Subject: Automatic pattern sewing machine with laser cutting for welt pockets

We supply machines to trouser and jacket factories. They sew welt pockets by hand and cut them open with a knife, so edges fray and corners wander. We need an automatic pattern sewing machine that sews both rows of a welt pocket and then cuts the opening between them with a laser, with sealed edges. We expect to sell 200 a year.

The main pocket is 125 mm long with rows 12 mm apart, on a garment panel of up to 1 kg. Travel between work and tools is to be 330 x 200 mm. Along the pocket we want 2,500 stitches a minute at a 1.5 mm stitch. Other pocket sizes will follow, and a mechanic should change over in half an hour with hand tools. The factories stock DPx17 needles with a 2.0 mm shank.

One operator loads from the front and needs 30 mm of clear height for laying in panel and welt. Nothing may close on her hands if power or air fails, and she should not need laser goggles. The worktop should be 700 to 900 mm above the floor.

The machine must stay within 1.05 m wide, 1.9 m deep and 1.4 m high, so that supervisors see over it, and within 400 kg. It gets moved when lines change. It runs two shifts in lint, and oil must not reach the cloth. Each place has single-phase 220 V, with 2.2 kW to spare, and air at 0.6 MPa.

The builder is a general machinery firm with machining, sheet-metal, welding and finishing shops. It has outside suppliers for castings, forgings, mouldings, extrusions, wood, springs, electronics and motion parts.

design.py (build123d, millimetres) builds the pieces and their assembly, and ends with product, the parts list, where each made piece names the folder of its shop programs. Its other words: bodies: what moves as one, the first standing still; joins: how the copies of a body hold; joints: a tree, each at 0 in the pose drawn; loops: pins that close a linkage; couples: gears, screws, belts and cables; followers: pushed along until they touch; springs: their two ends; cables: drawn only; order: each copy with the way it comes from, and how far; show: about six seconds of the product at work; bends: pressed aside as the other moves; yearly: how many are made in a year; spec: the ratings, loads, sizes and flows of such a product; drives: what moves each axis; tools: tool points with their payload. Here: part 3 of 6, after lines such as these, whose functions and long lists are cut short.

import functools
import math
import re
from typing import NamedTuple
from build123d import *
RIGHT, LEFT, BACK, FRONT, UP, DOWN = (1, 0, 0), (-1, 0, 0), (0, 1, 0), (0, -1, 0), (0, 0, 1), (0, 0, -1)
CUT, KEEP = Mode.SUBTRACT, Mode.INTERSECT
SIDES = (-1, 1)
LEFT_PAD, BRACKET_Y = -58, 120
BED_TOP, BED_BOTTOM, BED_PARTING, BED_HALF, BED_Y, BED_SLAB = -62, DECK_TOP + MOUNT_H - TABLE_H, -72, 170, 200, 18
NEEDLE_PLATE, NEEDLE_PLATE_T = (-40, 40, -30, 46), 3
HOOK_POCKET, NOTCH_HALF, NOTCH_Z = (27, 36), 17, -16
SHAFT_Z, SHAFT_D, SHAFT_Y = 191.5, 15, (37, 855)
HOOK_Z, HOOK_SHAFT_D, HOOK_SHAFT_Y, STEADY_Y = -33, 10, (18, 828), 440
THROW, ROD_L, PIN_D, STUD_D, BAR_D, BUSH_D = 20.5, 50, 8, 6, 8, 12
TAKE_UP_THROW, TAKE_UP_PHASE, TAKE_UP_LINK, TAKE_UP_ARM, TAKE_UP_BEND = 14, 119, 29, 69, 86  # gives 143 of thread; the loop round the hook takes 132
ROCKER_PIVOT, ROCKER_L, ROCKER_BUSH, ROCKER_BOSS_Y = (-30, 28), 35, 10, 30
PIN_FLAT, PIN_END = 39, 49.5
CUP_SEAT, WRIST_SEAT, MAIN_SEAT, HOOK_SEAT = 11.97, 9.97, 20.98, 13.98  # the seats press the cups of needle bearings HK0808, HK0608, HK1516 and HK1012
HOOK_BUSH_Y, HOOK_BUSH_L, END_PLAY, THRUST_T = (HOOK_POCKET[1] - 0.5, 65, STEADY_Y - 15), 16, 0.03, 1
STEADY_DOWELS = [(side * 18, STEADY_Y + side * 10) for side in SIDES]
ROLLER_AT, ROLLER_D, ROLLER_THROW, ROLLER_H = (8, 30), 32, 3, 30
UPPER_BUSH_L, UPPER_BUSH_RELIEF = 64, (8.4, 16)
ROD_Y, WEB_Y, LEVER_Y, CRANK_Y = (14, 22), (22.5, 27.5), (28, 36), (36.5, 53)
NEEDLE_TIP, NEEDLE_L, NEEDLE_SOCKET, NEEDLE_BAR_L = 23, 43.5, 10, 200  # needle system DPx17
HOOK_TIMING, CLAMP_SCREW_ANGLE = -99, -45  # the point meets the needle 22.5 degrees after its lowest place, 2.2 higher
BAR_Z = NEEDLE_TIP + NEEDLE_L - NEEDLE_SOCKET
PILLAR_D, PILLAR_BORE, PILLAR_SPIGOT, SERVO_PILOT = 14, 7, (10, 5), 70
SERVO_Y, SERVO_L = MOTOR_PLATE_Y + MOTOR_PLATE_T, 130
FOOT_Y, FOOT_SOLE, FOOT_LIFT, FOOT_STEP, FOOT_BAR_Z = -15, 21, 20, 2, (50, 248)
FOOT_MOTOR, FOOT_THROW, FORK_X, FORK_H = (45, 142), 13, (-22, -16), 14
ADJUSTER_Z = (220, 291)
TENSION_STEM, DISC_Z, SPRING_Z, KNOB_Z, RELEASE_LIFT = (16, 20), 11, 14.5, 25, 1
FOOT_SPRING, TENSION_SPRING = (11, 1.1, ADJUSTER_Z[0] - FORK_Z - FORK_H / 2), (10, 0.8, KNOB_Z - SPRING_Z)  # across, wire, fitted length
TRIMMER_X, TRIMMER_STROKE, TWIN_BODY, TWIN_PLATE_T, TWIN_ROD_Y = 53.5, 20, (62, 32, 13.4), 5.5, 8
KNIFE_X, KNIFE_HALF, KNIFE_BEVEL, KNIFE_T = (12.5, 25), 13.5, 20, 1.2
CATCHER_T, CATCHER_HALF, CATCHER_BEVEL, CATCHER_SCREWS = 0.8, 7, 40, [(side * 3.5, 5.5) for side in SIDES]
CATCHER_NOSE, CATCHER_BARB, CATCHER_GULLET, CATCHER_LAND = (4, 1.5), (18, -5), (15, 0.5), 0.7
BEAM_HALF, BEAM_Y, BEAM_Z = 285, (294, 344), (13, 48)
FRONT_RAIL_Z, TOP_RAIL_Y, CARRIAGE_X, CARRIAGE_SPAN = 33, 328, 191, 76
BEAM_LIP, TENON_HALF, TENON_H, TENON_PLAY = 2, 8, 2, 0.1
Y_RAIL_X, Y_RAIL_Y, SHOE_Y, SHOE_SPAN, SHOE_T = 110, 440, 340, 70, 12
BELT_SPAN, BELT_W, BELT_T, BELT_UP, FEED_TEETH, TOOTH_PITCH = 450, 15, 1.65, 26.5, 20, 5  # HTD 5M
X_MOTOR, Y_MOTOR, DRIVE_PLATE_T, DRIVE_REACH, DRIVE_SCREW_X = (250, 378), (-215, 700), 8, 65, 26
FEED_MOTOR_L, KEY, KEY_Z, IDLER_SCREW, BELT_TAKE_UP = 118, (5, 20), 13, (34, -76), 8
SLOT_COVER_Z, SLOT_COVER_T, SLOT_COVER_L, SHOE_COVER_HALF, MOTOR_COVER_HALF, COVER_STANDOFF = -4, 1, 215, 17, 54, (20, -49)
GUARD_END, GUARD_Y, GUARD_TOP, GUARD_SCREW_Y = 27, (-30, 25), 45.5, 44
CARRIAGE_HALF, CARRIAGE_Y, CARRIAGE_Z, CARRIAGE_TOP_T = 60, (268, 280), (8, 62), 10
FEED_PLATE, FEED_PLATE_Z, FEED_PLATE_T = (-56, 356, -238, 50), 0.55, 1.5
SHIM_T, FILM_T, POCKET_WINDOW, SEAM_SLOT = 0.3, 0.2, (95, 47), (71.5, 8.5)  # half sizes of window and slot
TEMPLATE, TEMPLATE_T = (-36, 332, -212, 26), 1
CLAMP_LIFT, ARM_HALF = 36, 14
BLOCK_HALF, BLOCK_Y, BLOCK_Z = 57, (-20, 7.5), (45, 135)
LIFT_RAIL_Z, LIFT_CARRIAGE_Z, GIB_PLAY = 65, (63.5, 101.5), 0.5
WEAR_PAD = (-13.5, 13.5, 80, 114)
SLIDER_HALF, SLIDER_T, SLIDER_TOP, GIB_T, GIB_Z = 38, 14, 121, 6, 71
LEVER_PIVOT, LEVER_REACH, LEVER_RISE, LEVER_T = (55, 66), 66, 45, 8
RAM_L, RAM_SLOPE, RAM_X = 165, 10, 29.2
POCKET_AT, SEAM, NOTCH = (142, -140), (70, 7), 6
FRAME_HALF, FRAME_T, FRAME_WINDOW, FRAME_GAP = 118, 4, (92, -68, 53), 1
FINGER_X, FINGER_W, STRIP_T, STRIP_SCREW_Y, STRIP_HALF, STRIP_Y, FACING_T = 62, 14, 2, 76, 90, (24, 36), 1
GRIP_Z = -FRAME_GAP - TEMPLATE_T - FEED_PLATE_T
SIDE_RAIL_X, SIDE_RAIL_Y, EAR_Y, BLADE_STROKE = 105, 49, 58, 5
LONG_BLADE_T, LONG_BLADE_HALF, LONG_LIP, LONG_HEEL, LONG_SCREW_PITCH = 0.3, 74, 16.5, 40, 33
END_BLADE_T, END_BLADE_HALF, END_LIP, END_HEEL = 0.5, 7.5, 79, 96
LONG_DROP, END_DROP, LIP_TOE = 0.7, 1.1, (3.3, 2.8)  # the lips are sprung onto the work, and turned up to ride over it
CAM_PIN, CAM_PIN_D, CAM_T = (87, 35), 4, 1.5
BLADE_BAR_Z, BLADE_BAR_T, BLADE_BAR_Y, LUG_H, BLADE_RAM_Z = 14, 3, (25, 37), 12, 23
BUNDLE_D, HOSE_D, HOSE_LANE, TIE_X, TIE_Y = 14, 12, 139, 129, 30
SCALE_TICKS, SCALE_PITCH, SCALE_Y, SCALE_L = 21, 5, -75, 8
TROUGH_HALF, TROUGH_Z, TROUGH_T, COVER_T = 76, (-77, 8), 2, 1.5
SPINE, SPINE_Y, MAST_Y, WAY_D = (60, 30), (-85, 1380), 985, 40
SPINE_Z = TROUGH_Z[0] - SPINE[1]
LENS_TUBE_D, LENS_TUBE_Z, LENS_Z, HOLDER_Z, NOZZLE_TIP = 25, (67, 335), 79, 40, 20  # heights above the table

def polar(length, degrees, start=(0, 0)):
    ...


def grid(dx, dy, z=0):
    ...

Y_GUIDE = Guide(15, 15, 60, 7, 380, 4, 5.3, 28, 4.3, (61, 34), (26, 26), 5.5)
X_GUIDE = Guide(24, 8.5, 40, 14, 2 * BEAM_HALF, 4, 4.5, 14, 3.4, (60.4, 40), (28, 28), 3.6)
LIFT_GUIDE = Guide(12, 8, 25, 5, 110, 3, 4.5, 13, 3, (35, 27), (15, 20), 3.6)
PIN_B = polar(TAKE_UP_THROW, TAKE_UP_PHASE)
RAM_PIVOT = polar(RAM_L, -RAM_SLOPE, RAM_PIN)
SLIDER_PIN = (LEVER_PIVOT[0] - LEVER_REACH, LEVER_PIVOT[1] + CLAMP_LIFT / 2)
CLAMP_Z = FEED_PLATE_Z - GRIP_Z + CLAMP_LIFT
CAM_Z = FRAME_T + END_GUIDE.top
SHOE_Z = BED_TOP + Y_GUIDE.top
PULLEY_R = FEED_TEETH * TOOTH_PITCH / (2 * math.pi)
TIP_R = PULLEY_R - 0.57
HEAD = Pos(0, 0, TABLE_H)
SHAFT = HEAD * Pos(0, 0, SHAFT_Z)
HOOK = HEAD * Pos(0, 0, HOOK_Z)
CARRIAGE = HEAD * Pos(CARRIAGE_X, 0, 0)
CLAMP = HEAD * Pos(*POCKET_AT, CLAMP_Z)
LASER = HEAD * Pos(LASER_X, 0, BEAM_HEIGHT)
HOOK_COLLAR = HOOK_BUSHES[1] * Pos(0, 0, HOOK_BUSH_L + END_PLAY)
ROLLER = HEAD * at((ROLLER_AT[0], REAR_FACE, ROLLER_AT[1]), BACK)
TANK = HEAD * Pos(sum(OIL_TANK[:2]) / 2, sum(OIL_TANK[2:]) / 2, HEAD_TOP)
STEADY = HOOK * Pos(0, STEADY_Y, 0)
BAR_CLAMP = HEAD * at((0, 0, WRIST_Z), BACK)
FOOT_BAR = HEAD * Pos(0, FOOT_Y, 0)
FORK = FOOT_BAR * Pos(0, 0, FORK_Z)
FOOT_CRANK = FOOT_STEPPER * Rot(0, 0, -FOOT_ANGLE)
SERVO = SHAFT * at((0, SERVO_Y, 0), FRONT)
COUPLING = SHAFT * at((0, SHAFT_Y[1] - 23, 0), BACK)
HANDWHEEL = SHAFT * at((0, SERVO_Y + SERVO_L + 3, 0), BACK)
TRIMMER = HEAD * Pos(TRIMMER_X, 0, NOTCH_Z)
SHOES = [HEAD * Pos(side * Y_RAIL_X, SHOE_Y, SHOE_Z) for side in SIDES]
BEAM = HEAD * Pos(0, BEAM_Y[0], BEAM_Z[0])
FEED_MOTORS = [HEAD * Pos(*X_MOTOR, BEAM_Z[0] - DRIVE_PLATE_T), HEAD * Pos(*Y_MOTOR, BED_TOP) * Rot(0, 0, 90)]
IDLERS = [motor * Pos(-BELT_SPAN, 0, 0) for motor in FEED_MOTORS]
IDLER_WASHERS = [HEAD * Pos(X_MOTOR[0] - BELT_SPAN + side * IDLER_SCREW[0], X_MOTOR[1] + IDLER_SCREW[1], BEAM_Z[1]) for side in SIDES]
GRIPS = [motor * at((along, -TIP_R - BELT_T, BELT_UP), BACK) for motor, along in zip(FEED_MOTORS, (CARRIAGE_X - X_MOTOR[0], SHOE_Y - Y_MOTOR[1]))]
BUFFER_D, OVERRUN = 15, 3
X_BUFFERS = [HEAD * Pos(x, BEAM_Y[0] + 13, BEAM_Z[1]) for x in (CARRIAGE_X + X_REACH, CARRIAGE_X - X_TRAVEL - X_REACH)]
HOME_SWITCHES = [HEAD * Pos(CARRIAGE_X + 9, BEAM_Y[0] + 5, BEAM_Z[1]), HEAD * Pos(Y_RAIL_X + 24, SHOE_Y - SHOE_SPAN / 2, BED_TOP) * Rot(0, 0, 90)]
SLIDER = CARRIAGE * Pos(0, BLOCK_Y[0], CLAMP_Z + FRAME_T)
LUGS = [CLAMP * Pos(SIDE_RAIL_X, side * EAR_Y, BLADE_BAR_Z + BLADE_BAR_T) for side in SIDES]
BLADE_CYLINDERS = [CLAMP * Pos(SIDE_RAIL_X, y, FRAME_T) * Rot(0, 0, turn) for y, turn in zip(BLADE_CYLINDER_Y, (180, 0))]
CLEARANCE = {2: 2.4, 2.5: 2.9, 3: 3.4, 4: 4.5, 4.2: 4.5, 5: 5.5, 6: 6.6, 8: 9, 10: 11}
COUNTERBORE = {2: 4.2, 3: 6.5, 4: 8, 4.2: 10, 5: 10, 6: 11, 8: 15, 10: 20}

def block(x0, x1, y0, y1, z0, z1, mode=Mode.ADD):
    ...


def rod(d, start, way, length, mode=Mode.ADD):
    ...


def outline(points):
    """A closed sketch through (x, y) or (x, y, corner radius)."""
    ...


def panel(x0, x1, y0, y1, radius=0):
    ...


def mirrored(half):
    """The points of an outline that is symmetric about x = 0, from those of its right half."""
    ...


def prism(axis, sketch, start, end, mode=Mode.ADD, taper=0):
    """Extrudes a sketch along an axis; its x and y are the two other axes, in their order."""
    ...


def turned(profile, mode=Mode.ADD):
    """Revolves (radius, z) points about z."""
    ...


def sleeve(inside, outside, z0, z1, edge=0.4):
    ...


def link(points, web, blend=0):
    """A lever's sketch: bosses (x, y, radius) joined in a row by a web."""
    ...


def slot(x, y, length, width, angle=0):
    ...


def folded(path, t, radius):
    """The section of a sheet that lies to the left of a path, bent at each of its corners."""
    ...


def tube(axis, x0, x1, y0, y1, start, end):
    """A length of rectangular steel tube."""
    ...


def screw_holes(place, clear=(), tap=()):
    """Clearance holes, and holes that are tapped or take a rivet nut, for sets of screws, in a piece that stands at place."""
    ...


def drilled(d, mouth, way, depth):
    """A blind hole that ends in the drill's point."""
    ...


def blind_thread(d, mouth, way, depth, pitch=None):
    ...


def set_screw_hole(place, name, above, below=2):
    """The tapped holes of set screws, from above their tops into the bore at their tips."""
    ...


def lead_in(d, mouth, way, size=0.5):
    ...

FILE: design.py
def make_hook_collar():
    """With the hook's hub it holds the shaft on the two front bushes, and so the point's gap to the needle."""
    with BuildPart() as collar:
        sleeve(HOOK_SHAFT_D + 0.02, 20, 0, 10)
        set_screw_hole(HOOK_COLLAR, "Collar screw", 1)
    return collar.part


def make_oil_tank():
    """Wicks in its three lines feed the needle bar's upper bush, the main bush and the hook."""
    with BuildPart() as tank:
        prism("Z", panel(-25, 25, -20, 20, 3), 0, 2)
        prism("Z", panel(-16, 16, -20, 20, 3), 0, 24)
        rod(16, (0, 0, 24), UP, 4)  # filler cap
        for x, side in ((-10, -1), (8, -1), (8, 1)):
            rod(4, (x, side * 20, 5), (0, side, 0), 4)
        screw_holes(TANK, clear=["Oil tank screw"])
    return tank.part


def make_oil_nipple():
    with BuildPart() as nipple:
        with BuildSketch():
            RegularPolygon(5, 6, major_radius=False)
        extrude(amount=4)
        turned([(0, -7), (3.3, -7), (4, -6.3), (4, 0), (2, 0), (2, 10), (0, 10)])
        Hole(1.1)
    return nipple.part


def make_oil_cap():
    """Shuts the upper bush; its wick oils the needle bar."""
    r = UPPER_BUSH_RELIEF[0] / 2 + 0.02
    with BuildPart() as cap:
        turned([(0, -3), (r - 0.4, -3), (r, -2.6), (r, 0), (5.5, 0), (5.5, 6), (4.5, 7), (0, 7)])
        rod(4, (0, 0, 3), BACK, 10)
        rod(2.2, (0, 0, 3), BACK, 10, CUT)
        rod(3, (0, 0, -3), UP, 7.5, CUT)
    return cap.part


def make_crank():
    with BuildPart() as crank:
        with BuildSketch() as shape:
            Circle(30)
            add(outline([(15, 20, 6), (-18, 20, 9), (-18, -6, 6), (-40, -12), (-40, -40), (40, -40), (40, -2), (15, -7, 6)]), mode=KEEP)
        prism("Y", shape.sketch, CRANK_Y[0], CRANK_Y[1] - 0.1)
        for d, (x, z) in ((SHAFT_D + 0.02, (0, 0)), (PIN_D + 0.02, PIN_B)):
            rod(d, (x, CRANK_Y[0], z), BACK, 20, CUT)
            lead_in(d, (x, CRANK_Y[0], z), BACK, 0.4)
        set_screw_hole(SHAFT, "Crank screw", 4)
        set_screw_hole(SHAFT, "Crank pin screw", 12)
    return crank.part


def make_crank_pin():
    with BuildPart() as pin:
        prism("Y", slot(PIN_B[0] / 2, (PIN_B[1] + THROW) / 2, math.dist(PIN_B, (0, THROW)), 13, math.degrees(math.atan2(THROW - PIN_B[1], -PIN_B[0]))), *WEB_Y)
        rod(PIN_D, (PIN_B[0], WEB_Y[1], PIN_B[1]), BACK, PIN_END - WEB_Y[1])
        rod(PIN_D, (0, WEB_Y[0], THROW), FRONT, WEB_Y[0] - ROD_Y[0] + 0.2)
        block(PIN_B[0] + PIN_D / 2 - 0.5, 10, PIN_FLAT, PIN_END, 0, 30, CUT)
        screw_holes(SHAFT, tap=["Rod screw"])
    return pin.part


def make_needle_rod():
    wide = ROD_Y[1] - ROD_Y[0]
    with BuildPart() as needle_rod:
        prism("Y", link([(0, 0, 8), (0, -ROD_L, 7.5)], 6, 6), 0, wide)
        rod(CUP_SEAT, (0, 0, 0), BACK, wide, CUT)
        rod(WRIST_SEAT, (0, 0, -ROD_L), BACK, wide, CUT)
    return needle_rod.part


def make_take_up_lever():
    wide, eye = LEVER_Y[1] - LEVER_Y[0], polar(TAKE_UP_ARM, 90 - TAKE_UP_BEND, (0, TAKE_UP_LINK))
    with BuildPart() as lever:
        prism("Y", link([(0, 0, 8), (0, TAKE_UP_LINK, 5.5)], 6, 6), 0, wide)
        prism("Y", link([(0, TAKE_UP_LINK, 5.5), (*eye, 3)], 4, 4), wide - 3, wide)
        rod(CUP_SEAT, (0, 0, 0), BACK, wide, CUT)
        rod(5, (0, 0, TAKE_UP_LINK), BACK, wide, CUT)
        rod(2.5, (eye[0], 0, eye[1]), BACK, wide, CUT)
    return lever.part


def make_rocker():
    with BuildPart() as rocker:
        prism("Y", link([(0, 0, 7), (ROCKER_L, 0, 7)], 5, 6), 0, 6)
        for x in (0, ROCKER_L):
            rod(ROCKER_BUSH - 0.03, (x, 0, 0), BACK, 6, CUT)
    return rocker.part


def make_bar_clamp():
    """Its screw stands square to the chamfer, where a key passes the foot bar."""
    r = STUD_D / 2
    with BuildPart() as clamp:
        turned([(0, -8), (3.5, -8), (7, -4.5), (7, ROD_Y[0] - 1), (6.5, ROD_Y[0] - 0.5), (r, ROD_Y[0] - 0.5, 0.5), (r, ROD_Y[1] + 0.1), (r - 0.4, ROD_Y[1] + 0.5), (0, ROD_Y[1] + 0.5)])
        rod(BAR_D + 0.03, (0, -8, 0), BACK, 16, CUT)
        set_screw_hole(BAR_CLAMP, "Bar clamp screw", 1)
    return clamp.part


def make_needle_bar():
    with BuildPart() as bar:
        rod(BAR_D, (0, 0, 0), UP, NEEDLE_BAR_L)
        drilled(2.05, (0, 0, 0), UP, NEEDLE_SOCKET)  # DPx17 shank, 2.0
        set_screw_hole(HEAD * Pos(0, 0, BAR_Z), "Needle screw", 1, BAR_D)
    return bar.part


def make_thread_ring():
    """Is split and sprung onto the bar's end, and leads the thread to the needle's eye."""
    with BuildPart() as ring:
        prism("Z", link([(0, 0, BAR_D / 2 + 0.8), (6.2, 0, 1.6)], 3.1), 0, 2.5)
        rod(BAR_D - 0.08, (0, 0, 0), UP, 2.5, CUT)
        block(-BAR_D, 0, -0.2, 0.2, 0, 2.5, CUT)
        rod(1.6, (6.2, 0, 0), UP, 2.5, CUT)
    return ring.part


def make_needle():
    with BuildPart() as needle:
        turned([(0, 0), (0.08, 0), (0.45, 3.5), (0.45, 26), (1, 29), (1, NEEDLE_L - 0.4), (0.7, NEEDLE_L), (0, NEEDLE_L)])
        block(-0.15, 0.15, -1, 1, 3.6, 4.6, CUT)
    return needle.part


def make_upper_bush():
    """Its bore is relieved where the arm grips it, so that the press fit leaves the bar its play."""
    with BuildPart() as bush:
        sleeve(BAR_D + 0.03, BUSH_D + 0.03, 0, UPPER_BUSH_L, 0.5)
        drilled(UPPER_BUSH_RELIEF[0], (0, 0, 0), UP, UPPER_BUSH_RELIEF[1])
    return bush.part


def make_servo():
    with BuildPart() as servo:
        prism("Z", panel(-40, 40, -40, 40, 4), -SERVO_L, 0)
        for x, y, _ in grid(72, 72):
            block(x - 11, x + 11, y - 11, y + 11, -SERVO_L, -8, CUT)
        rod(SERVO_PILOT, (0, 0, 0), UP, 3)
        for z in (-70, -112):  # power and encoder plugs
            block(40, 54, -11, 11, z - 12, z + 12)
        rod(19.1, (0, 0, 3), DOWN, SERVO_L - 20, CUT)
        rod(10.1, (0, 0, 0), DOWN, SERVO_L, CUT)
        screw_holes(SERVO, clear=["Servo screw"])
    return servo.part


def make_servo_shaft():
    with BuildPart() as shaft:
        rod(19, (0, 0, 35), DOWN, SERVO_L + 11.9)
        rod(10, (0, 0, 0), DOWN, SERVO_L + 24)
        block(8.5, 10, -10, 10, 8, 35, CUT)
        block(4.5, 6, -6, 6, -SERVO_L - 24, -SERVO_L - 2, CUT)
    return shaft.part


def make_coupling():
    with BuildPart() as coupling:
        turned([(SHAFT_D / 2, 0), (20, 0), (20, 19), (18.5, 19), (18.5, 31), (20, 31), (20, 50), (9.5, 50), (9.5, 26), (SHAFT_D / 2, 26)])
        set_screw_hole(COUPLING, "Coupling screw", 5)
    return coupling.part


def make_handwheel():
    with BuildPart() as wheel:
        turned([(5.015, 0), (13.5, 0), (14, 0.5), (14, 12), (38.5, 12), (40, 13.5), (40, 28.5), (38.5, 30), (5.015, 30)])
        set_screw_hole(HANDWHEEL, "Handwheel screw", 3)
    return wheel.part


def tip_radius(teeth):
    return teeth * TOOTH_PITCH / (2 * math.pi) - PULLEY_R + TIP_R


def make_pulley(teeth, bore, hub, thread=0, key=0):
    """HTD 5M for a 15 belt, from the end of its hub."""
    tip = tip_radius(teeth)
    with BuildPart() as pulley:
        with BuildSketch(Plane.XY.offset(9.5)):
            Circle(tip)
            with PolarLocations(tip - 0.6, teeth):
                Circle(1.55, mode=CUT)
        extrude(amount=BELT_W + 2)
        for z in (8, 26.5):
            rod(2 * tip + 5.3, (0, 0, z), UP, 1.5)
        rod(hub, (0, 0, 1), UP, 7)
        rod(bore + 4, (0, 0, 0), UP, 1)
        rod(bore, (0, 0, 0), UP, 28, CUT)
        if thread:
            rod(thread, (0, 0, 4.5), RIGHT, hub, CUT)
        if key:  # DIN 6885
            block(-bore / 2 - 2.3, 0, -key / 2, key / 2, 0, 28, CUT)
    return pulley.part


def make_belt(*wheels):
    """An endless belt, anticlockwise round wheels (x, y, radius)."""
    pairs = list(zip(wheels, wheels[1:] + wheels[:1]))
    leaves = [math.degrees(math.atan2(b[1] - a[1], b[0] - a[0]) - math.acos((a[2] - b[2]) / math.dist(a[:2], b[:2]))) for a, b in pairs]
    with BuildPart() as belt:
        for more, mode in ((BELT_T, Mode.ADD), (0, CUT)):
            with BuildSketch():
                with BuildLine():
                    for k, (a, b) in enumerate(pairs):
                        wrap = (leaves[k] - leaves[k - 1]) % 360 - 360 * (a[2] < 0)
                        ThreePointArc(*[polar(a[2] + more, leaves[k] - wrap * share, a[:2]) for share in (1, 0.5, 0)])
                        Line(polar(a[2] + more, leaves[k], a[:2]), polar(b[2] + more, leaves[k], b[:2]))
                make_face()
            extrude(amount=BELT_W / 2, both=True, mode=mode)
    return belt.part


def make_hook_belt():
    """Without its roller it is 10 slack, and goes over the pulleys' flanges."""
    return make_belt((0, 0, tip_radius(2 * FEED_TEETH)), (SHAFT_Z - ROLLER_AT[1], -ROLLER_AT[0], -ROLLER_D / 2 - BELT_T), (SHAFT_Z - HOOK_Z, 0, TIP_R))


def make_roller_hub():
    """Eccentric on its bolt: a spanner turns it to tension the hook belt."""
    with BuildPart() as hub:
        with BuildSketch():
            RegularPolygon(11, 6, major_radius=False)
        extrude(amount=9.5)
        turned([(0, 0), (9, 0), (9, ROLLER_H - 1.4), (11, ROLLER_H - 1.4), (11, ROLLER_H), (0, ROLLER_H)])
        screw_holes(ROLLER, clear=["Roller bolt"])
    return hub.part


# Stepping foot and thread tension


def make_foot_bar():
    low, top = FOOT_BAR_Z
    with BuildPart() as bar:
        rod(BAR_D, (0, 0, low), UP, top - low)
        block(-5, 5, -5, -3, low, low + 16, CUT)
        screw_holes(FOOT_BAR, tap=["Foot screw"])
    return bar.part


def make_foot():
    """Its toe and upright are slim enough to go down between the clamp's strips."""
    low, toe = FOOT_BAR_Z[0], 3 - FOOT_Y
    rear = [(-3, low + 15.5), (-3, low - 3, 2), (toe - 5, FOOT_SOLE + 8, 2), (toe - 5, FOOT_SOLE + 2.5, 0.5), (toe, FOOT_SOLE + 2.5)]
    with BuildPart() as foot:
        prism("X", outline([*rear, (toe, FOOT_SOLE, 1), (toe - 7.5, FOOT_SOLE, 1), (toe - 7.5, FOOT_SOLE + 6.5, 2), (-6, low - 4.5, 4), (-6, low + 15.5)]), -3, 3)
        rod(2.6, (0, -FOOT_Y, FOOT_SOLE), UP, 3, CUT)
        screw_holes(FOOT_BAR, clear=["Foot screw"])
    return foot.part


def make_foot_fork():
    """Its finger lies on the crank's pin: the crank lifts the foot, the spring presses it, and it rides over a seam."""
    half, end = FORK_H / 2, FOOT_MOTOR[0] - FOOT_Y - 3
    with BuildPart() as fork:
        prism("Z", outline([(FORK_X[0], -9, 2), (8, -9, 2), (8, 6.5, 2), (FORK_X[1], 6.5, 3.5), (FORK_X[1], end), (FORK_X[0], end)]), -half, half)
        block(*FORK_X, 36, end, -half, 2.48, CUT)
        rod(BAR_D + 0.03, (0, 0, -half), UP, FORK_H, CUT)
        set_screw_hole(FORK, "Fork screw", 1)
    return fork.part


def make_foot_crank():
    end = FORK_X[0] - 0.1 - LEFT_PAD
    with BuildPart() as crank:
        flank = math.degrees(math.acos(-3.5 / FOOT_THROW))
        prism("Z", outline([polar(8, flank), polar(4.5, flank, (-FOOT_THROW, 0)), polar(4.5, -flank, (-FOOT_THROW, 0)), polar(8, -flank)]), 6, end)
        for x, d in ((0, 16), (-FOOT_THROW, 9)):
            rod(d, (x, 0, 6), UP, end - 6)
        rod(8.02, (0, 0, 6), UP, end, CUT)
        screw_holes(FOOT_CRANK, tap=["Fork pin"])
        set_screw_hole(FOOT_CRANK, "Foot crank screw", 2)
    return crank.part


def make_stepper(side, length, flange, pattern, hole, pilot, shaft):
    """A closed-loop stepper; its encoder is the smaller box at the rear."""
    half = side / 2
    with BuildPart() as motor:
        prism("Z", panel(-half, half, -half, half, 3), -length, 0)
        block(-0.35 * side, 0.35 * side, -0.35 * side, 0.35 * side, -length - 0.2 * side, -length)
        for x, y, _ in grid(pattern, pattern):
            block(x - 1.1 * hole, x + 1.1 * hole, y - 1.1 * hole, y + 1.1 * hole, -length, -flange, CUT)
            block(x, 1.5 * x, y, 1.5 * y, -length, -flange, CUT)
            rod(hole, (x, y, 0), DOWN, flange, CUT)
        rod(pilot, (0, 0, 0), UP, 1.6)
        rod(shaft + 0.1, (0, 0, 2), DOWN, length - 8, CUT)
    return motor.part


def make_stepper_shaft(d, length, inside, key=None):
    with BuildPart() as shaft:
        rod(d, (0, 0, length), DOWN, length + inside - 10.1)
        block(d / 2 - 0.5, d, -d, d, 6, length, CUT)
        if key:
            add(key, mode=CUT)
    return shaft.part


def make_key():
    """DIN 6885 A, sunk 3 in the 14 shaft of a feed motor."""
    wide, length = KEY
    with BuildPart() as key:
        prism("X", slot(0, KEY_Z + length / 2, length - wide, wide, 90), -4 - wide, -4)
    return key.part


def make_adjuster():
    """Sets the foot spring and guides the bar; M12 x 1."""
    length = ADJUSTER_Z[1] - ADJUSTER_Z[0]
    with BuildPart() as adjuster:
        turned([(BAR_D / 2 + 0.015, 0), (5.4, 0), (6, 0.6), (6, length - 10), (7.5, length - 10), (8, length - 9.5), (8, length - 1), (7, length), (0, length), (0, 34.4), (BAR_D / 2 + 0.015, 32)])
    return adjuster.part


def make_spring(outer, wire, length):
    with BuildPart() as spring:
        rod(outer, (0, 0, 0), UP, length)
        Hole(outer / 2 - wire)
    return spring.part


def make_foot_spring():
    return make_spring(*FOOT_SPRING)


def make_tension_spring():
    return make_spring(*TENSION_SPRING)


def make_tension_body():
    """The solenoid in its stem lifts the release washer off the discs while the threads are trimmed."""
    (d, stem), collar = TENSION_STEM, DISC_Z - 2
    with BuildPart() as body:
        turned([(0, -stem), (d / 2 - 0.6, -stem), (d / 2, 0.6 - stem), (d / 2, 0), (11, 0), (11, collar), (3, collar), (3, 39.4), (2.4, 40), (0, 40)])
    return body.part


def make_check_spring():
    """Takes up the thread's slack."""
    with BuildPart() as spring:
        with BuildLine():
            FilletPolyline((11, 0, 6), (18, 0, 6), (18, 0, 15), (14, 0, 15), (14, 0, 9), radius=1.5)
        with BuildSketch(Plane.YZ.offset(11)), Locations((0, 6)):
            Circle(0.3)
        sweep()
    return spring.part


def make_release_washer():
    with BuildPart() as washer:
        turned([(3.03, DISC_Z + 2), (8, DISC_Z + 2), (8, SPRING_Z), (4, SPRING_Z), (4, SPRING_Z + 5), (3.03, SPRING_Z + 5)])
    return washer.part


def make_tension_disc():
    with BuildPart() as disc:
        turned([(3.1, 0), (9, 0), (12, 1.2), (12, 2), (3.1, 2)])
    return disc.part


def make_tension_knob():
    with BuildPart() as knob:
        turned([(3, 0), (10.5, 0), (11, 0.5), (11, 16.5), (9.5, 18), (3, 18)])
    return knob.part


# Hook and trimmer


def make_hook():
    end = HOOK_BUSH_Y[0] - END_PLAY
    with BuildPart() as gap:  # ahead of the point
        prism("X", outline([(0, -9), (9, 3), (9, 30), (3, 30), (3, 9), (0, 14)]), 0, 30)
    with BuildPart() as hook:
        rod(46, (0, 0.55, 0), BACK, 16.45)
        rod(42, (0, 0, 0), BACK, 14, CUT)
        add(gap.part, rotation=(0, HOOK_TIMING, 0), mode=CUT)
        rod(18, (0, 17, 0), BACK, end - 17)
        rod(HOOK_SHAFT_D, (0, 17, 0), BACK, 20, CUT)
        for start, way, length in (((0, 17, 0), FRONT, 2), ((0, 15.5, 0), DOWN, 20.4), ((0, 16, -20), FRONT, 2)):  # the oil way to the race
            rod(1.4 if way is FRONT else 1.2, start, way, length, CUT)
        set_screw_hole(HOOK, "Hook screw", 2)
    return hook.part


def make_hook_basket():
    with BuildPart() as basket:
        rod(41.9, (0, 2, 0), BACK, 11.9)
        prism("Y", outline([(-8, 9), (-8, 23), (-18, 23), (-18, 4)]), -8, 3)  # the lug for the position finger
        block(-19, -11, -9, -3, NOTCH_Z - HOOK_Z - 0.3, NOTCH_Z - HOOK_Z + 2.3, CUT)
        rod(28.1, (0, -9, 0), BACK, 20, CUT)
        rod(4, (0, -6, 0), BACK, 18)
    return basket.part


def make_bobbin_case():
    with BuildPart() as case:
        turned([(2, 0), (13, 0), (14, 1), (14, 16), (13.2, 16), (13.2, 3), (2, 3)])
    return case.part


def make_bobbin():
    with BuildPart() as bobbin:
        turned([(2.05, 0), (13, 0), (13, 0.6), (4, 0.6), (4, 12.4), (13, 12.4), (13, 13), (2.05, 13)])
    return bobbin.part


def make_position_finger():
    with BuildPart() as finger:
        prism("Z", outline([(-40, -14, 2), (-28, -14, 2), (-24, -8.5, 2), (-12, -8.5, 1), (-12, -3.5, 1), (-28, -3.5, 2), (-28, 14, 2), (-40, 14, 2)]), NOTCH_Z, NOTCH_Z + 2)
        screw_holes(HEAD, clear=["Finger screw"])
    return finger.part


def make_steady():
    with BuildPart() as steady:
        block(-25, 25, -15, 15, BED_TOP - HOOK_Z, 11.5)
        rod(16, (0, -15, 0), BACK, 30, CUT)
        lead_in(16, (0, -15, 0), BACK)
        for x, y in STEADY_DOWELS:
            drilled(4.02, (x, y - STEADY_Y, BED_TOP - HOOK_Z), UP, 7)
        screw_holes(STEADY, clear=["Steady screw"])
    return steady.part


def make_needle_plate():
    with BuildPart() as plate:
        prism("Z", panel(*NEEDLE_PLATE, 3), -NEEDLE_PLATE_T, 0)
        rod(2, (0, 0, 0), DOWN, NEEDLE_PLATE_T, CUT)
        screw_holes(HEAD, clear=["Needle plate screw"], tap=["Fixed knife screw"])
    return plate.part


def make_fixed_knife():
    """Its edge lies on the lower face, on which the moving knife slides."""
    edge, heel = KNIFE_X
    with BuildPart() as knife:
        prism("Y", outline([(heel, 0), (edge, 0), (edge + KNIFE_T / math.tan(math.radians(KNIFE_BEVEL)), KNIFE_T), (heel, KNIFE_T)]), -KNIFE_HALF, KNIFE_HALF)
        screw_holes(HEAD * Pos(0, 0, -NEEDLE_PLATE_T - KNIFE_T), clear=["Fixed knife screw"])
    return knife.part


CATCHER_TOP = -NEEDLE_PLATE_T - KNIFE_T


def catcher_blank():
    """The moving knife before its edge is ground."""
    heel, half, (x, y) = TRIMMER_X - TWIN_PLATE_T, CATCHER_HALF, CATCHER_GULLET
    with BuildPart() as knife:
        prism("Y", folded([(heel, NOTCH_Z + 1.5), (heel, CATCHER_TOP), (0, CATCHER_TOP)], CATCHER_T, 1.2), -half, half)
        prism("Z", outline([(*CATCHER_NOSE, 0.3), (x - 1, half), (heel, half), (heel, -half), (x + 15, -half), (x + 7, y), CATCHER_GULLET, CATCHER_BARB]), NOTCH_Z, 0, KEEP)
        for y, z in CATCHER_SCREWS:  # slots, to set its pressure on the fixed knife
            prism("X", slot(y, NOTCH_Z + z, 1, CLEARANCE[3], 90), heel - CATCHER_T, heel, CUT)
    return knife.part

def make_moving_knife():
    """Going out, its nose parts the hook's loop. Coming back, its barb draws out both tails and shears them, at a slant, on the fixed knife, against which it is sprung."""
    barb, gullet = Vector(*CATCHER_BARB, CATCHER_TOP), Vector(*CATCHER_GULLET, CATCHER_TOP)
    along = (barb - gullet).normalized()
    with BuildPart() as knife:
        add(catcher_blank())
        with BuildSketch(Plane(gullet + along * CATCHER_LAND, x_dir=Vector(UP).cross(along), z_dir=along)):
            add(outline([(0, 0), (0, -1), (-1 / math.tan(math.radians(CATCHER_BEVEL)), -1)]))
        extrude(amount=(barb - gullet).length + 2, mode=CUT)
    return knife.part


def make_twin_cylinder():
    length, width, high = TWIN_BODY
    with BuildPart() as body:
        prism("Z", panel(0, length, -width / 2, width / 2, 1), 0, high)
        for side in SIDES:
            rod(4.05, (0, side * TWIN_ROD_Y, high / 2), RIGHT, 50, CUT)
            rod(4, (length, side * TWIN_ROD_Y, high / 2), RIGHT, 4)  # hose nipples
        screw_holes(TRIMMER, clear=["Twin cylinder screw"])
    return body.part


def make_twin_rods():
    _, width, high = TWIN_BODY
    with BuildPart() as rods:
        block(-TWIN_PLATE_T, 0, 1 - width / 2, width / 2 - 1, 1.1, high - 1.1)
        for side, (y, z) in zip(SIDES, CATCHER_SCREWS):
            rod(4, (0, side * TWIN_ROD_Y, high / 2), RIGHT, 49.9)
            rod(3, (-TWIN_PLATE_T, y, z), RIGHT, TWIN_PLATE_T, CUT)
    return rods.part


# XY feed


def rail_section(guide, play=0):
    half, waist, h = guide.width / 2 + play, guide.width / 2 - min(1, guide.width / 16) + play, guide.height
    return outline(mirrored([(half, -play), (half, 0.5 * h), (waist, 0.6 * h), (waist, 0.72 * h), (half, 0.82 * h), (half, h + play)]))


def make_rail(guide):
    with BuildPart() as rail:
        prism("X", rail_section(guide), -guide.length / 2, guide.length / 2)
        with Locations(*guide.screw_points()):
            Hole(CLEARANCE[guide.screw] / 2)
            Cylinder(COUNTERBORE[guide.screw] / 2 - 0.25, guide.height, align=(Align.CENTER, Align.CENTER, Align.MIN), mode=CUT)
    return rail.part


def carriage_thread(guide):
    return 3 if guide is X_GUIDE else guide.screw


def make_carriage(guide):
    length, width = guide.body
    with BuildPart() as carriage:
        block(-0.33 * length, 0.33 * length, -width / 2, width / 2, guide.gap, guide.top)
        block(-length / 2, length / 2, 0.4 - width / 2, width / 2 - 0.4, guide.gap, guide.top - 0.6)  # end caps and wipers
        prism("X", rail_section(guide, 0.04), -length, length, CUT)
        with Locations(*grid(*guide.pattern, guide.top)):
            Hole(carriage_thread(guide) / 2, guide.deep)
    return carriage.part


def make_shoe():
    """Lies with its lip against two Y carriages, and reaches up through the table into a groove of the beam"""
    front, rear = (y - SHOE_Y for y in BEAM_Y)
    with BuildPart() as shoe:
        prism("Z", panel(-20, 20, -60, 60, 4), -3, SHOE_T)
        block(-Y_GUIDE.body[1] / 2, 20, -60, 60, -3, 0, CUT)
        prism("Z", panel(TENON_PLAY / 2 - TENON_HALF, TENON_HALF - TENON_PLAY / 2, front - 10, rear, 3), 0, BEAM_Z[0] + TENON_H - SHOE_Z)
        block(-20, 20, -60, front, SLOT_COVER_Z - SHOE_Z, 60, CUT)  # the ledge for its slot cover
        screw_holes(SHOES[0], clear=["Shoe screw"], tap=["Beam screw", "Y grip screw", "Shoe cover screw"])
    return shoe.part


def make_beam():
    """Each rail lies on a milled seat against a lip; two grooves take the shoes, and the beam is pushed square against a flank while its screws are tightened; two slots let the belt be tensioned from above"""
    deep, high = BEAM_Y[1] - BEAM_Y[0], BEAM_Z[1] - BEAM_Z[0]
    front_lip, top_lip = FRONT_RAIL_Z - X_GUIDE.width / 2 - BEAM_Z[0], TOP_RAIL_Y + X_GUIDE.width / 2 - BEAM_Y[0]
    with BuildPart() as beam:
        prism("X", outline([(-BEAM_LIP, 0), (deep, 0), (deep, high + BEAM_LIP), (top_lip, high + BEAM_LIP), (top_lip, high), (0, high), (0, front_lip), (-BEAM_LIP, front_lip)]), -BEAM_HALF, BEAM_HALF)
        for side, washer in zip(SIDES, IDLER_WASHERS):
            block(side * Y_RAIL_X - TENON_HALF, side * Y_RAIL_X + TENON_HALF, -BEAM_LIP, deep, 0, TENON_H, CUT)
            x, y, _ = washer.position - BEAM.position
            prism("Z", slot(x, y, BELT_TAKE_UP, CLEARANCE[6]), 0, high, CUT)
        for buffer in X_BUFFERS:
            blind_thread(6, buffer.position - BEAM.position, DOWN, 8.5)
        screw_holes(BEAM, clear=["Beam screw"], tap=["X rail screw", "X drive screw", "Home switch screw"])
    return beam.part


def make_motor_bracket():
    with BuildPart() as plate:
        prism("Z", outline(mirrored([(DRIVE_SCREW_X + 12, -DRIVE_REACH - 13, 5), (46, -46, 10), (46, GUARD_SCREW_Y + 8, 6)])), 0, DRIVE_PLATE_T)
        rod(73.3, (0, 0, 0), UP, DRIVE_PLATE_T, CUT)  # clears the NEMA 34 pilot
        for side in SIDES:
            rod(3, (side * COVER_STANDOFF[0], COVER_STANDOFF[1], 0), UP, DRIVE_PLATE_T, CUT)
        screw_holes(FEED_MOTORS[0], clear=["X drive screw"], tap=["Feed motor screw", "Belt guard screw"])
    return plate.part


def make_idler_bracket():
    """Slides to tension the belt: on the bed by its own slots, under the beam by the beam's"""
    with BuildPart() as plate:
        prism("Z", outline(mirrored([(DRIVE_SCREW_X + 16, IDLER_SCREW[1] - 8, 5), (DRIVE_SCREW_X + 16, 13 - DRIVE_REACH, 8), (14, 0, 20), (14, GUARD_SCREW_Y + 8, 6)])), 0, DRIVE_PLATE_T)
        for side in SIDES:
            prism("Z", slot(side * DRIVE_SCREW_X, -DRIVE_REACH, BELT_TAKE_UP, CLEARANCE[6]), 0, DRIVE_PLATE_T, CUT)
        screw_holes(IDLERS[0], tap=["Idler screw", "X idler screw", "Belt guard screw"])
    return plate.part


def make_belt_guard():
    """Covers the pulleys and the outer run; the belt grip travels in its notch"""
    (near, far), x0, x1, bend = GUARD_Y, -BELT_SPAN - GUARD_END, GUARD_END, 2 * COVER_T + 1
    foot, low = DRIVE_PLATE_T + COVER_T, DRIVE_PLATE_T + 5
    with BuildPart() as guard:
        prism("X", folded([(GUARD_SCREW_Y + 8, foot), (far, foot), (far, GUARD_TOP), (near, GUARD_TOP)], COVER_T, COVER_T), x0 + bend, x1 - bend)
        prism("Y", folded([(x1, low), (x1, GUARD_TOP), (x0, GUARD_TOP), (x0, low)], COVER_T, COVER_T), near, far - bend)
        block(x0 + 48, x1 - 47, far - 5, GUARD_SCREW_Y + 8, 0, low, CUT)
        prism("Z", panel(x0 + 48, x1 - 47, near - 5, -14, 3), low, GUARD_TOP, CUT)
        for x in (0, -BELT_SPAN):
            prism("Z", slot(x, GUARD_SCREW_Y, BELT_TAKE_UP, CLEARANCE[4]), DRIVE_PLATE_T, foot, CUT)
        screw_holes(FEED_MOTORS[0], tap=["Guard clip screw"])
    return guard.part


def clip_axis(d, along=0):
    """A point on the hose in a clip."""
    return along, d / 2 + 10, d / 2 + 1.5


def make_hose_clip(d):
    with BuildPart() as clip:
        rod(d + 3, clip_axis(d, -6), RIGHT, 12)
        prism("Z", outline([(-6, -6, 4), (6, -6, 4), (6, d / 2 + 10), (-6, d / 2 + 10)]), 0, 2)
        rod(d, clip_axis(d, -6), RIGHT, 12, CUT)
        rod(CLEARANCE[4], (0, 0, 0), UP, 2, CUT)
    return clip.part


def make_buffer():
    with BuildPart() as buffer:
        turned([(0, -7), (2.4, -7), (3, -6.4), (3, 0), (BUFFER_D / 2, 0), (BUFFER_D / 2, 13, 1), (0, 13)])
    return buffer.part


def make_belt_jaw():
    """Shuts the belt in a channel, whose grooves take nine of its teeth"""
    with BuildPart() as jaw:
        prism("Z", panel(-32, 32, -14, 14, 2), 0, BELT_T + 4)
        block(-32, 32, -BELT_W / 2 - 0.2, BELT_W / 2 + 0.2, 0, BELT_T, CUT)
        with BuildSketch(), GridLocations(TOOTH_PITCH, 1, 9, 1):
            SlotCenterToCenter(BELT_W, 3.3, rotation=90)
        extrude(amount=BELT_T + 2.2, mode=CUT)
        screw_holes(GRIPS[0], clear=["Jaw screw"])
    return jaw.part


def make_x_belt_grip():
    top = CARRIAGE_Z[1] - (BEAM_Z[0] - DRIVE_PLATE_T + BELT_UP)
    with BuildPart() as grip:
        block(-32, 32, -top, 45 - top, -12, 0)
        screw_holes(GRIPS[0], tap=["Jaw screw", "X grip screw"])
    return grip.part


def make_y_belt_grip():
    reach = -Y_RAIL_X - 20 - (Y_MOTOR[0] + TIP_R + BELT_T)
    with BuildPart() as grip:
        prism("Y", outline(mirrored([(32, 0), (32, -16, 6), (19, -reach)])), -14, 14)
        screw_holes(GRIPS[1], clear=["Y grip screw"], tap=["Jaw screw"])
    return grip.part


def make_home_switch():
    with BuildPart() as switch:
        block(-15, 15, -5, 5, 0, 10)
        screw_holes(HOME_SWITCHES[0], clear=["Home switch screw"])
    return switch.part


def make_carriage_front():
    with BuildPart() as plate:
        block(-CARRIAGE_HALF, CARRIAGE_HALF, *CARRIAGE_Y, *CARRIAGE_Z)
        screw_holes(CARRIAGE, clear=["Front plate screw", "Clamp arm screw"], tap=["Corner screw", "Feed plate screw"])
    return plate.part


def make_carriage_top():
    with BuildPart() as plate:
        prism("Z", panel(-CARRIAGE_HALF, CARRIAGE_HALF, CARRIAGE_Y[0], X_MOTOR[1] - 16, 3), CARRIAGE_Z[1], CARRIAGE_Z[1] + CARRIAGE_TOP_T)
        screw_holes(CARRIAGE, clear=["Top plate screw", "Corner screw", "X grip screw"], tap=["Carriage clip screw"])
    return plate.part


def pocket_windows(z0, z1, halves=POCKET_WINDOW):
    """The opening under the pocket, and the datum hole that takes the needle in the loading corner."""
    (x, y), (dx, dy) = POCKET_AT, halves
    prism("Z", panel(x - dx, x + dx, y - dy, y + dy, 2), z0, z1, CUT)
    rod(12, (0, 0, z0), UP, z1 - z0, CUT)


def make_feed_plate():
    low, top, rear = FEED_PLATE_Z, FEED_PLATE_Z + FEED_PLATE_T, CARRIAGE_Y[0]
    with BuildPart() as plate:
        prism("Z", panel(*FEED_PLATE, 8), low, top)
        prism("X", folded([(0, low), (rear, low), (rear, FRONT_RAIL_Z + 8)], FEED_PLATE_T, 2), CARRIAGE_X - CARRIAGE_HALF, CARRIAGE_X + CARRIAGE_HALF)
        block(CARRIAGE_X - ARM_HALF - 2, CARRIAGE_X + ARM_HALF + 2, rear - 12, rear, low, 50, CUT)
        pocket_windows(low, top)
        screw_holes(HEAD, clear=["Feed plate screw"])
    return plate.part


def make_shim():
    """Closes the feed plate's window but for the seam, and carries the work 0.55 over the needle plate"""
    with BuildPart() as shim:
        prism("Z", panel(*FEED_PLATE, 8), FEED_PLATE_Z - SHIM_T, FEED_PLATE_Z)
        pocket_windows(0, FEED_PLATE_Z, SEAM_SLOT)
    return shim.part


def make_glide_film():
    """The feed plate slides on it under the clamp's force"""
    with BuildPart() as film:
        prism("Z", panel(*FEED_PLATE, 8), FEED_PLATE_Z - SHIM_T - FILM_T, FEED_PLATE_Z - SHIM_T)
        pocket_windows(0, FEED_PLATE_Z, SEAM_SLOT)
    return film.part


def make_template():
    low = FEED_PLATE_Z + FEED_PLATE_T
    with BuildPart() as template:
        prism("Z", panel(*TEMPLATE, 3), low, low + TEMPLATE_T)
        pocket_windows(low, low + TEMPLATE_T)
    return template.part


def make_packing_foam():
    with BuildPart() as foam:
        prism("Z", panel(-126, 95, -96, 80, 3), -CLAMP_LIFT - FRAME_GAP, GRIP_Z)
    return foam.part


# Clamp lift


def make_clamp_arm():
    rear, low = CARRIAGE_Y[0], LIFT_RAIL_Z - LIFT_GUIDE.length / 2
    with BuildPart() as arm:
        prism("X", outline([(BLOCK_Y[1], low), (26, low, 4), (60, 48, 20), (185, 48, 20), (228, CARRIAGE_Z[0], 12), (rear, CARRIAGE_Z[0]), (rear, 72), (236, 97, 20), (120, BLOCK_Z[1], 40), (BLOCK_Y[1], BLOCK_Z[1])]), -ARM_HALF, ARM_HALF)
        prism("X", outline([(84, 64, 12), (205, 64, 12), (205, 91, 12), (120, 118, 12), (84, 118, 12)]), -ARM_HALF, ARM_HALF, CUT)
        screw_holes(CARRIAGE, tap=["Clamp arm screw", "Block screw", "Lift rail screw"])
        for pivot in (LEVER_PIVOT, RAM_PIVOT):  # reamed for the shoulder screws
            rod(8, (-ARM_HALF, *pivot), RIGHT, 2 * ARM_HALF, CUT)
    return arm.part


def make_slide_block():
    """With its gibs it shrouds the slider, which runs on a ball rail behind it."""
    front, half = BLOCK_Y[0], SLIDER_HALF + GIB_PLAY
    with BuildPart() as guide:
        prism("Y", panel(-BLOCK_HALF, BLOCK_HALF, *BLOCK_Z, 4), *BLOCK_Y)
        prism("Y", panel(-half, half, 0, SLIDER_TOP + 1, 5.5), front, front + SLIDER_T + 2 * GIB_PLAY, CUT)
        prism("Y", panel(-25, 25, 0, SLIDER_TOP + 1, 5.5), *BLOCK_Y, CUT)  # the way for rail and levers
        screw_holes(CARRIAGE, clear=["Block screw"], tap=["Gib screw", "Lower gib screw", "Carriage clip screw"])
    return guide.part


def make_gib():
    with BuildPart() as gib:
        prism("Y", outline(mirrored([(32, SLIDER_TOP - 1, 2), (32, GIB_Z), (50, GIB_Z), (50, BLOCK_Z[1], 2)])), BLOCK_Y[0] - GIB_T, BLOCK_Y[0])
        screw_holes(CARRIAGE, clear=["Gib screw"])
    return gib.part


def make_lower_gib():
    with BuildPart() as gib:
        prism("Y", panel(-BLOCK_HALF, BLOCK_HALF, GIB_Z - 15.5, GIB_Z - 0.5, 2), BLOCK_Y[0] - GIB_T, BLOCK_Y[0])
        screw_holes(CARRIAGE, clear=["Lower gib screw"])
    return gib.part


def make_slider():
    base, (_, half, low, top) = CLAMP_Z + FRAME_T, WEAR_PAD
    pin_y, pin_z = SLIDER_PIN[0] - BLOCK_Y[0], SLIDER_PIN[1] - base
    with BuildPart() as slider:
        prism("Y", outline(mirrored([(SLIDER_HALF, 0), (SLIDER_HALF, SLIDER_TOP - base, 6)])), GIB_PLAY, SLIDER_T + GIB_PLAY)
        block(-SLIDER_HALF, SLIDER_HALF, -32, 1, 0, 8)
        for side in SIDES:  # the levers' tips
            prism("Y", slot(side * 18.3, pin_z, 20, 9, 90), 0, SLIDER_T + 1, CUT)
        rod(5.97, (-SLIDER_HALF, pin_y, pin_z), RIGHT, 2 * SLIDER_HALF, CUT)
        prism("Y", panel(-half - 0.6, half + 0.6, low - 0.1 - base, top + 0.1 - base, 5.1), 0, GIB_PLAY + 3, CUT)
        screw_holes(SLIDER, clear=["Frame screw", "Slider screw"], tap=["Wear pad screw"])
    return slider.part


def make_wear_pad():
    """Covers the upper carriage's screws, and passes behind the lower gib."""
    with BuildPart() as pad:
        prism("Y", panel(*WEAR_PAD, 5), BLOCK_Y[0] + GIB_PLAY, BLOCK_Y[0] + GIB_PLAY + 3)
        screw_holes(CARRIAGE, clear=["Wear pad screw"])
    return pad.part


def make_lift_lever():
    half, tip = LEVER_T / 2, -LEVER_REACH - 7
    with BuildPart() as lever:
        prism("X", outline([(tip, -7, 2), (-45, -7, 30), (11, -12, 11), (8, LEVER_RISE + 8, 7), (-8, LEVER_RISE + 8, 7), (-11, 11, 12), (-45, 7, 30), (tip, 7, 2)]), -half, half)
        prism("X", slot(tip, 0, 15, 6.2), -half, half, CUT)
        rod(8, (-half, 0, 0), RIGHT, LEVER_T, CUT)
        rod(6, (-half, 0, LEVER_RISE), RIGHT, LEVER_T, CUT)
    return lever.part


def make_lift_cylinder():
    """25 bore, 25 stroke, from its rear pivot."""
    with BuildPart() as body:
        turned([(0, 12), (14, 12), (14, 29), (13.2, 29), (13.2, 84), (14, 84), (14, 101), (11, 101), (11, 116), (5.03, 116), (5.03, 40), (0, 40)])
        prism("X", outline([(-10, 13), (-10, -10, 9), (10, -10, 9), (10, 13)]), -9, 9)
        rod(8, (-9, 0, 0), RIGHT, 18, CUT)
        for z in (20, 92):  # flow controls
            rod(10, (0, 13, z), BACK, 14)
    return body.part


def make_lift_ram():
    """The piston rod with its eye."""
    with BuildPart() as ram:
        rod(10, (0, 0, 40.1), UP, RAM_L - 60)
        prism("X", outline([(-8, RAM_L - 32), (8, RAM_L - 32), (8, RAM_L + 8, 7), (-8, RAM_L + 8, 7)]), -7, 7)
        rod(8, (-7, 0, RAM_L), RIGHT, 14, CUT)
    return ram.part


# Pocket clamp: the strips hold the garment. Four sprung blades come down on the welt, smooth it outward, and hold it round the seam while it is sewn and cut.
# The blades don't tuck the cut edges under, as a full welting folder does: the welt is turned through by hand


def make_clamp_frame():
    half, (inner, near, far) = FRAME_HALF, FRAME_WINDOW
    tab, rear = CARRIAGE_X - POCKET_AT[0] - SLIDER_HALF, BLOCK_Y[0] + SLIDER_T - POCKET_AT[1]
    with BuildPart() as frame:
        prism("Z", outline([(-half, -88, 4), (inner, -88, 3), (inner, -134, 3), (half, -134, 3), (half, 112, 3), (tab + 2 * SLIDER_HALF, 112, 3), (tab + 2 * SLIDER_HALF, rear, 3), (tab, rear, 3), (tab - 22, 90, 8), (-half, 78, 4)]), 0, FRAME_T)
        prism("Z", panel(-inner, inner, near, far, 3), 0, FRAME_T, CUT)
        for side in SIDES:  # ears for the hose's ties
            prism("Z", panel(half - 5, HOSE_LANE - HOSE_D / 2, side * TIE_Y - 6, side * TIE_Y + 6, 2), 0, FRAME_T)
            rod(4.5, (TIE_X - 1, side * TIE_Y, 0), UP, FRAME_T, CUT)
        with Locations((0, SCALE_Y, FRAME_T)), GridLocations(SCALE_PITCH, 1, SCALE_TICKS, 1):
            Box(0.2, SCALE_L, 0.6, mode=CUT)
        screw_holes(CLAMP, tap=["Frame screw", "Strip screw", "Edge stop screw", "Side rail screw", "Blade cylinder screw", "End rail screw", "Frame corner screw"])
    return frame.part


def make_cable_tie():
    r, leg = HOSE_D / 2, TIE_X + 0.8
    with BuildPart() as tie:
        for more, mode in ((0.7, Mode.ADD), (0, CUT)):
            prism("Y", outline([(leg - more, -more), (HOSE_LANE + r + more, -more, r + more - 0.1), (HOSE_LANE + r + more, HOSE_D + more, r + more - 0.1), (leg - more, HOSE_D + more, r + more)]), -1.25, 1.25, mode)
        block(leg - 4, leg - 0.3, -2.2, 2.2, FRAME_T, FRAME_T + 3.5)  # its head
    return tie.part


def make_edge_stop():
    with BuildPart() as stop:
        block(-12, 48, 76.5, 86.5, FRAME_T, FRAME_T + 10)
        screw_holes(CLAMP, clear=["Edge stop screw"])
    return stop.part


def pressing_strip(reach):
    """Spring strip that presses one long edge of the pocket; its slotted fingers set the width, and both strips have the same free length."""
    (edge, heel), sole = STRIP_Y, GRIP_Z + FACING_T
    rise = heel + 3
    with BuildPart() as strip:
        prism("X", folded([(edge, sole), (rise, sole), (rise + (FRAME_T - sole) / math.tan(math.radians(30)), FRAME_T), (reach, FRAME_T)], STRIP_T, 4 * STRIP_T), -STRIP_HALF, STRIP_HALF)
        with BuildSketch() as plan:
            add(panel(-STRIP_HALF, STRIP_HALF, edge, heel, 2))
            for side in SIDES:
                add(outline([(side * FINGER_X - FINGER_W / 2, edge), (side * FINGER_X + FINGER_W / 2, edge), (side * FINGER_X + FINGER_W / 2, reach, 5), (side * FINGER_X - FINGER_W / 2, reach, 5)]))
                add(slot(side * FINGER_X, (reach + 54) / 2, reach - 66, CLEARANCE[3], 90), mode=CUT)
        prism("Z", plan.sketch, GRIP_Z, 10, KEEP)
    return strip.part


def make_front_strip():
    return pressing_strip(110)


def make_rear_strip():
    return pressing_strip(86)


def make_grip_facing():
    """Stands proud of the frame, so that the strips press first"""
    with BuildPart() as facing:
        prism("Z", panel(-STRIP_HALF, STRIP_HALF, *STRIP_Y, 2), GRIP_Z, GRIP_Z + FACING_T)
    return facing.part


def make_blade_bar():
    near, far = BLADE_BAR_Y
    with BuildPart() as bar:
        prism("Z", outline(mirrored([(84, near, 14), (SIDE_RAIL_X + 12, EAR_Y - 12, 4), (SIDE_RAIL_X + 12, EAR_Y + 10, 3), (SIDE_RAIL_X - 12, EAR_Y + 10, 3), (SIDE_RAIL_X - 12, EAR_Y - 9, 6), (78, far, 8)])), BLADE_BAR_Z, BLADE_BAR_Z + BLADE_BAR_T)
        rod(CAM_PIN_D - 0.02, (*CAM_PIN, BLADE_BAR_Z), UP, BLADE_BAR_T, CUT)
        screw_holes(CLAMP, clear=["Ear screw", "Lug screw"], tap=["Long blade screw"])
    return bar.part


def lip(place, drop):
    """The turned-up toe of a blade, and the corner with which it presses."""
    return [(place - LIP_TOE[0], GRIP_Z - drop + LIP_TOE[1]), (place, GRIP_Z - drop)]


def make_long_blade():
    """Its windows let a driver reach its screws."""
    corner, heel, row = Vector(0, *lip(LONG_LIP, LONG_DROP)[1]), Vector(0, LONG_HEEL, BLADE_BAR_Z), sum(BLADE_BAR_Y) / 2
    slope = Plane(corner + (heel - corner) * (row - LONG_LIP) / (LONG_HEEL - LONG_LIP), x_dir=RIGHT, z_dir=Vector(RIGHT).cross(heel - corner))
    with BuildPart() as blade:
        prism("X", folded([*lip(LONG_LIP, LONG_DROP), (LONG_HEEL, BLADE_BAR_Z), (BLADE_BAR_Y[0] + 1, BLADE_BAR_Z)], LONG_BLADE_T, 4 * LONG_BLADE_T), -LONG_BLADE_HALF, LONG_BLADE_HALF)
        with BuildSketch(slope), GridLocations(LONG_SCREW_PITCH, 1, 5, 1):
            SlotOverall(8, 5, rotation=90)
        extrude(amount=LONG_BLADE_T, mode=CUT)
        screw_holes(CLAMP, clear=["Long blade screw"])
    return blade.part


def make_end_blade():
    seat = CAM_Z + CAM_T
    with BuildPart() as blade:
        prism("Y", folded([*lip(END_LIP, END_DROP), (END_HEEL, seat), (SIDE_RAIL_X + 8, seat)], END_BLADE_T, 4 * END_BLADE_T), -END_BLADE_HALF, END_BLADE_HALF)
        screw_holes(CLAMP, clear=["End blade screw"])
    return blade.part


def make_blade_cam():
    """A pin of the blade bar runs in its slanted slot, and moves the end blade with the long one."""
    (x, y), half, root, end = CAM_PIN, END_BLADE_HALF, END_HEEL + 1.5, SIDE_RAIL_X + 8
    with BuildPart() as cam:
        prism("Z", outline([(root, -half, 2), (end, -half, 2), (end, half, 2), (x + 12, 19, 4), (x + 12, y - 4, 4), (x, y + 8, 5), (x - 8, y, 5), (x + 3, 16, 8), (root, half + 2, 2)]), CAM_Z, CAM_Z + CAM_T)
        prism("Z", slot(x + BLADE_STROKE / 2, y - BLADE_STROKE / 2, math.hypot(BLADE_STROKE, BLADE_STROKE) + 0.6, CAM_PIN_D + 0.2, -45), CAM_Z, CAM_Z + CAM_T, CUT)
        screw_holes(CLAMP, clear=["End blade screw"])
    return cam.part


def make_drive_lug():
    with BuildPart() as lug:
        block(-12, 12, -10, 10, 0, LUG_H)
        screw_holes(LUGS[1], clear=["Lug screw", "Rear ram screw"])
    return lug.part


def make_blade_cylinder(fittings):
    """12 bore, 5 stroke, from its front face; fittings: the side of its two flow controls."""
    axis = BLADE_RAM_Z - FRAME_T
    with BuildPart() as body:
        prism("Y", panel(-12, 12, 0, 30, 1.5), 0, 32)
        rod(6.05, (0, 0, axis), BACK, 26, CUT)
        for y in (7, 25):
            rod(9, (fittings * 12, y, 12), (fittings, 0, 0), 10)
        screw_holes(BLADE_CYLINDERS[1], clear=["Blade cylinder screw"])
    return body.part


def make_blade_ram():
    axis = BLADE_RAM_Z - FRAME_T
    with BuildPart() as ram:
        rod(6, (0, -10, axis), BACK, 35.9)
        rod(3, (0, -10, axis), BACK, 10, CUT)
    return ram.part


# Laser housing


def make_spine():
    half = SPINE[0] / 2
    with BuildPart() as spine:
        tube("Y", -half, half, SPINE_Z, TROUGH_Z[0], *SPINE_Y)
        rod(LENS_TUBE_D + 2, (0, 0, SPINE_Z), UP, SPINE[1], CUT)
        rod(WAY_D, (0, MAST_Y, SPINE_Z), UP, SPINE[1], CUT)
        screw_holes(LASER, clear=["Spine screw", "Mirror block screw"], tap=["Trough screw", "Saddle screw", "Mast cap screw", "Pipe clip screw"])
    return spine.part
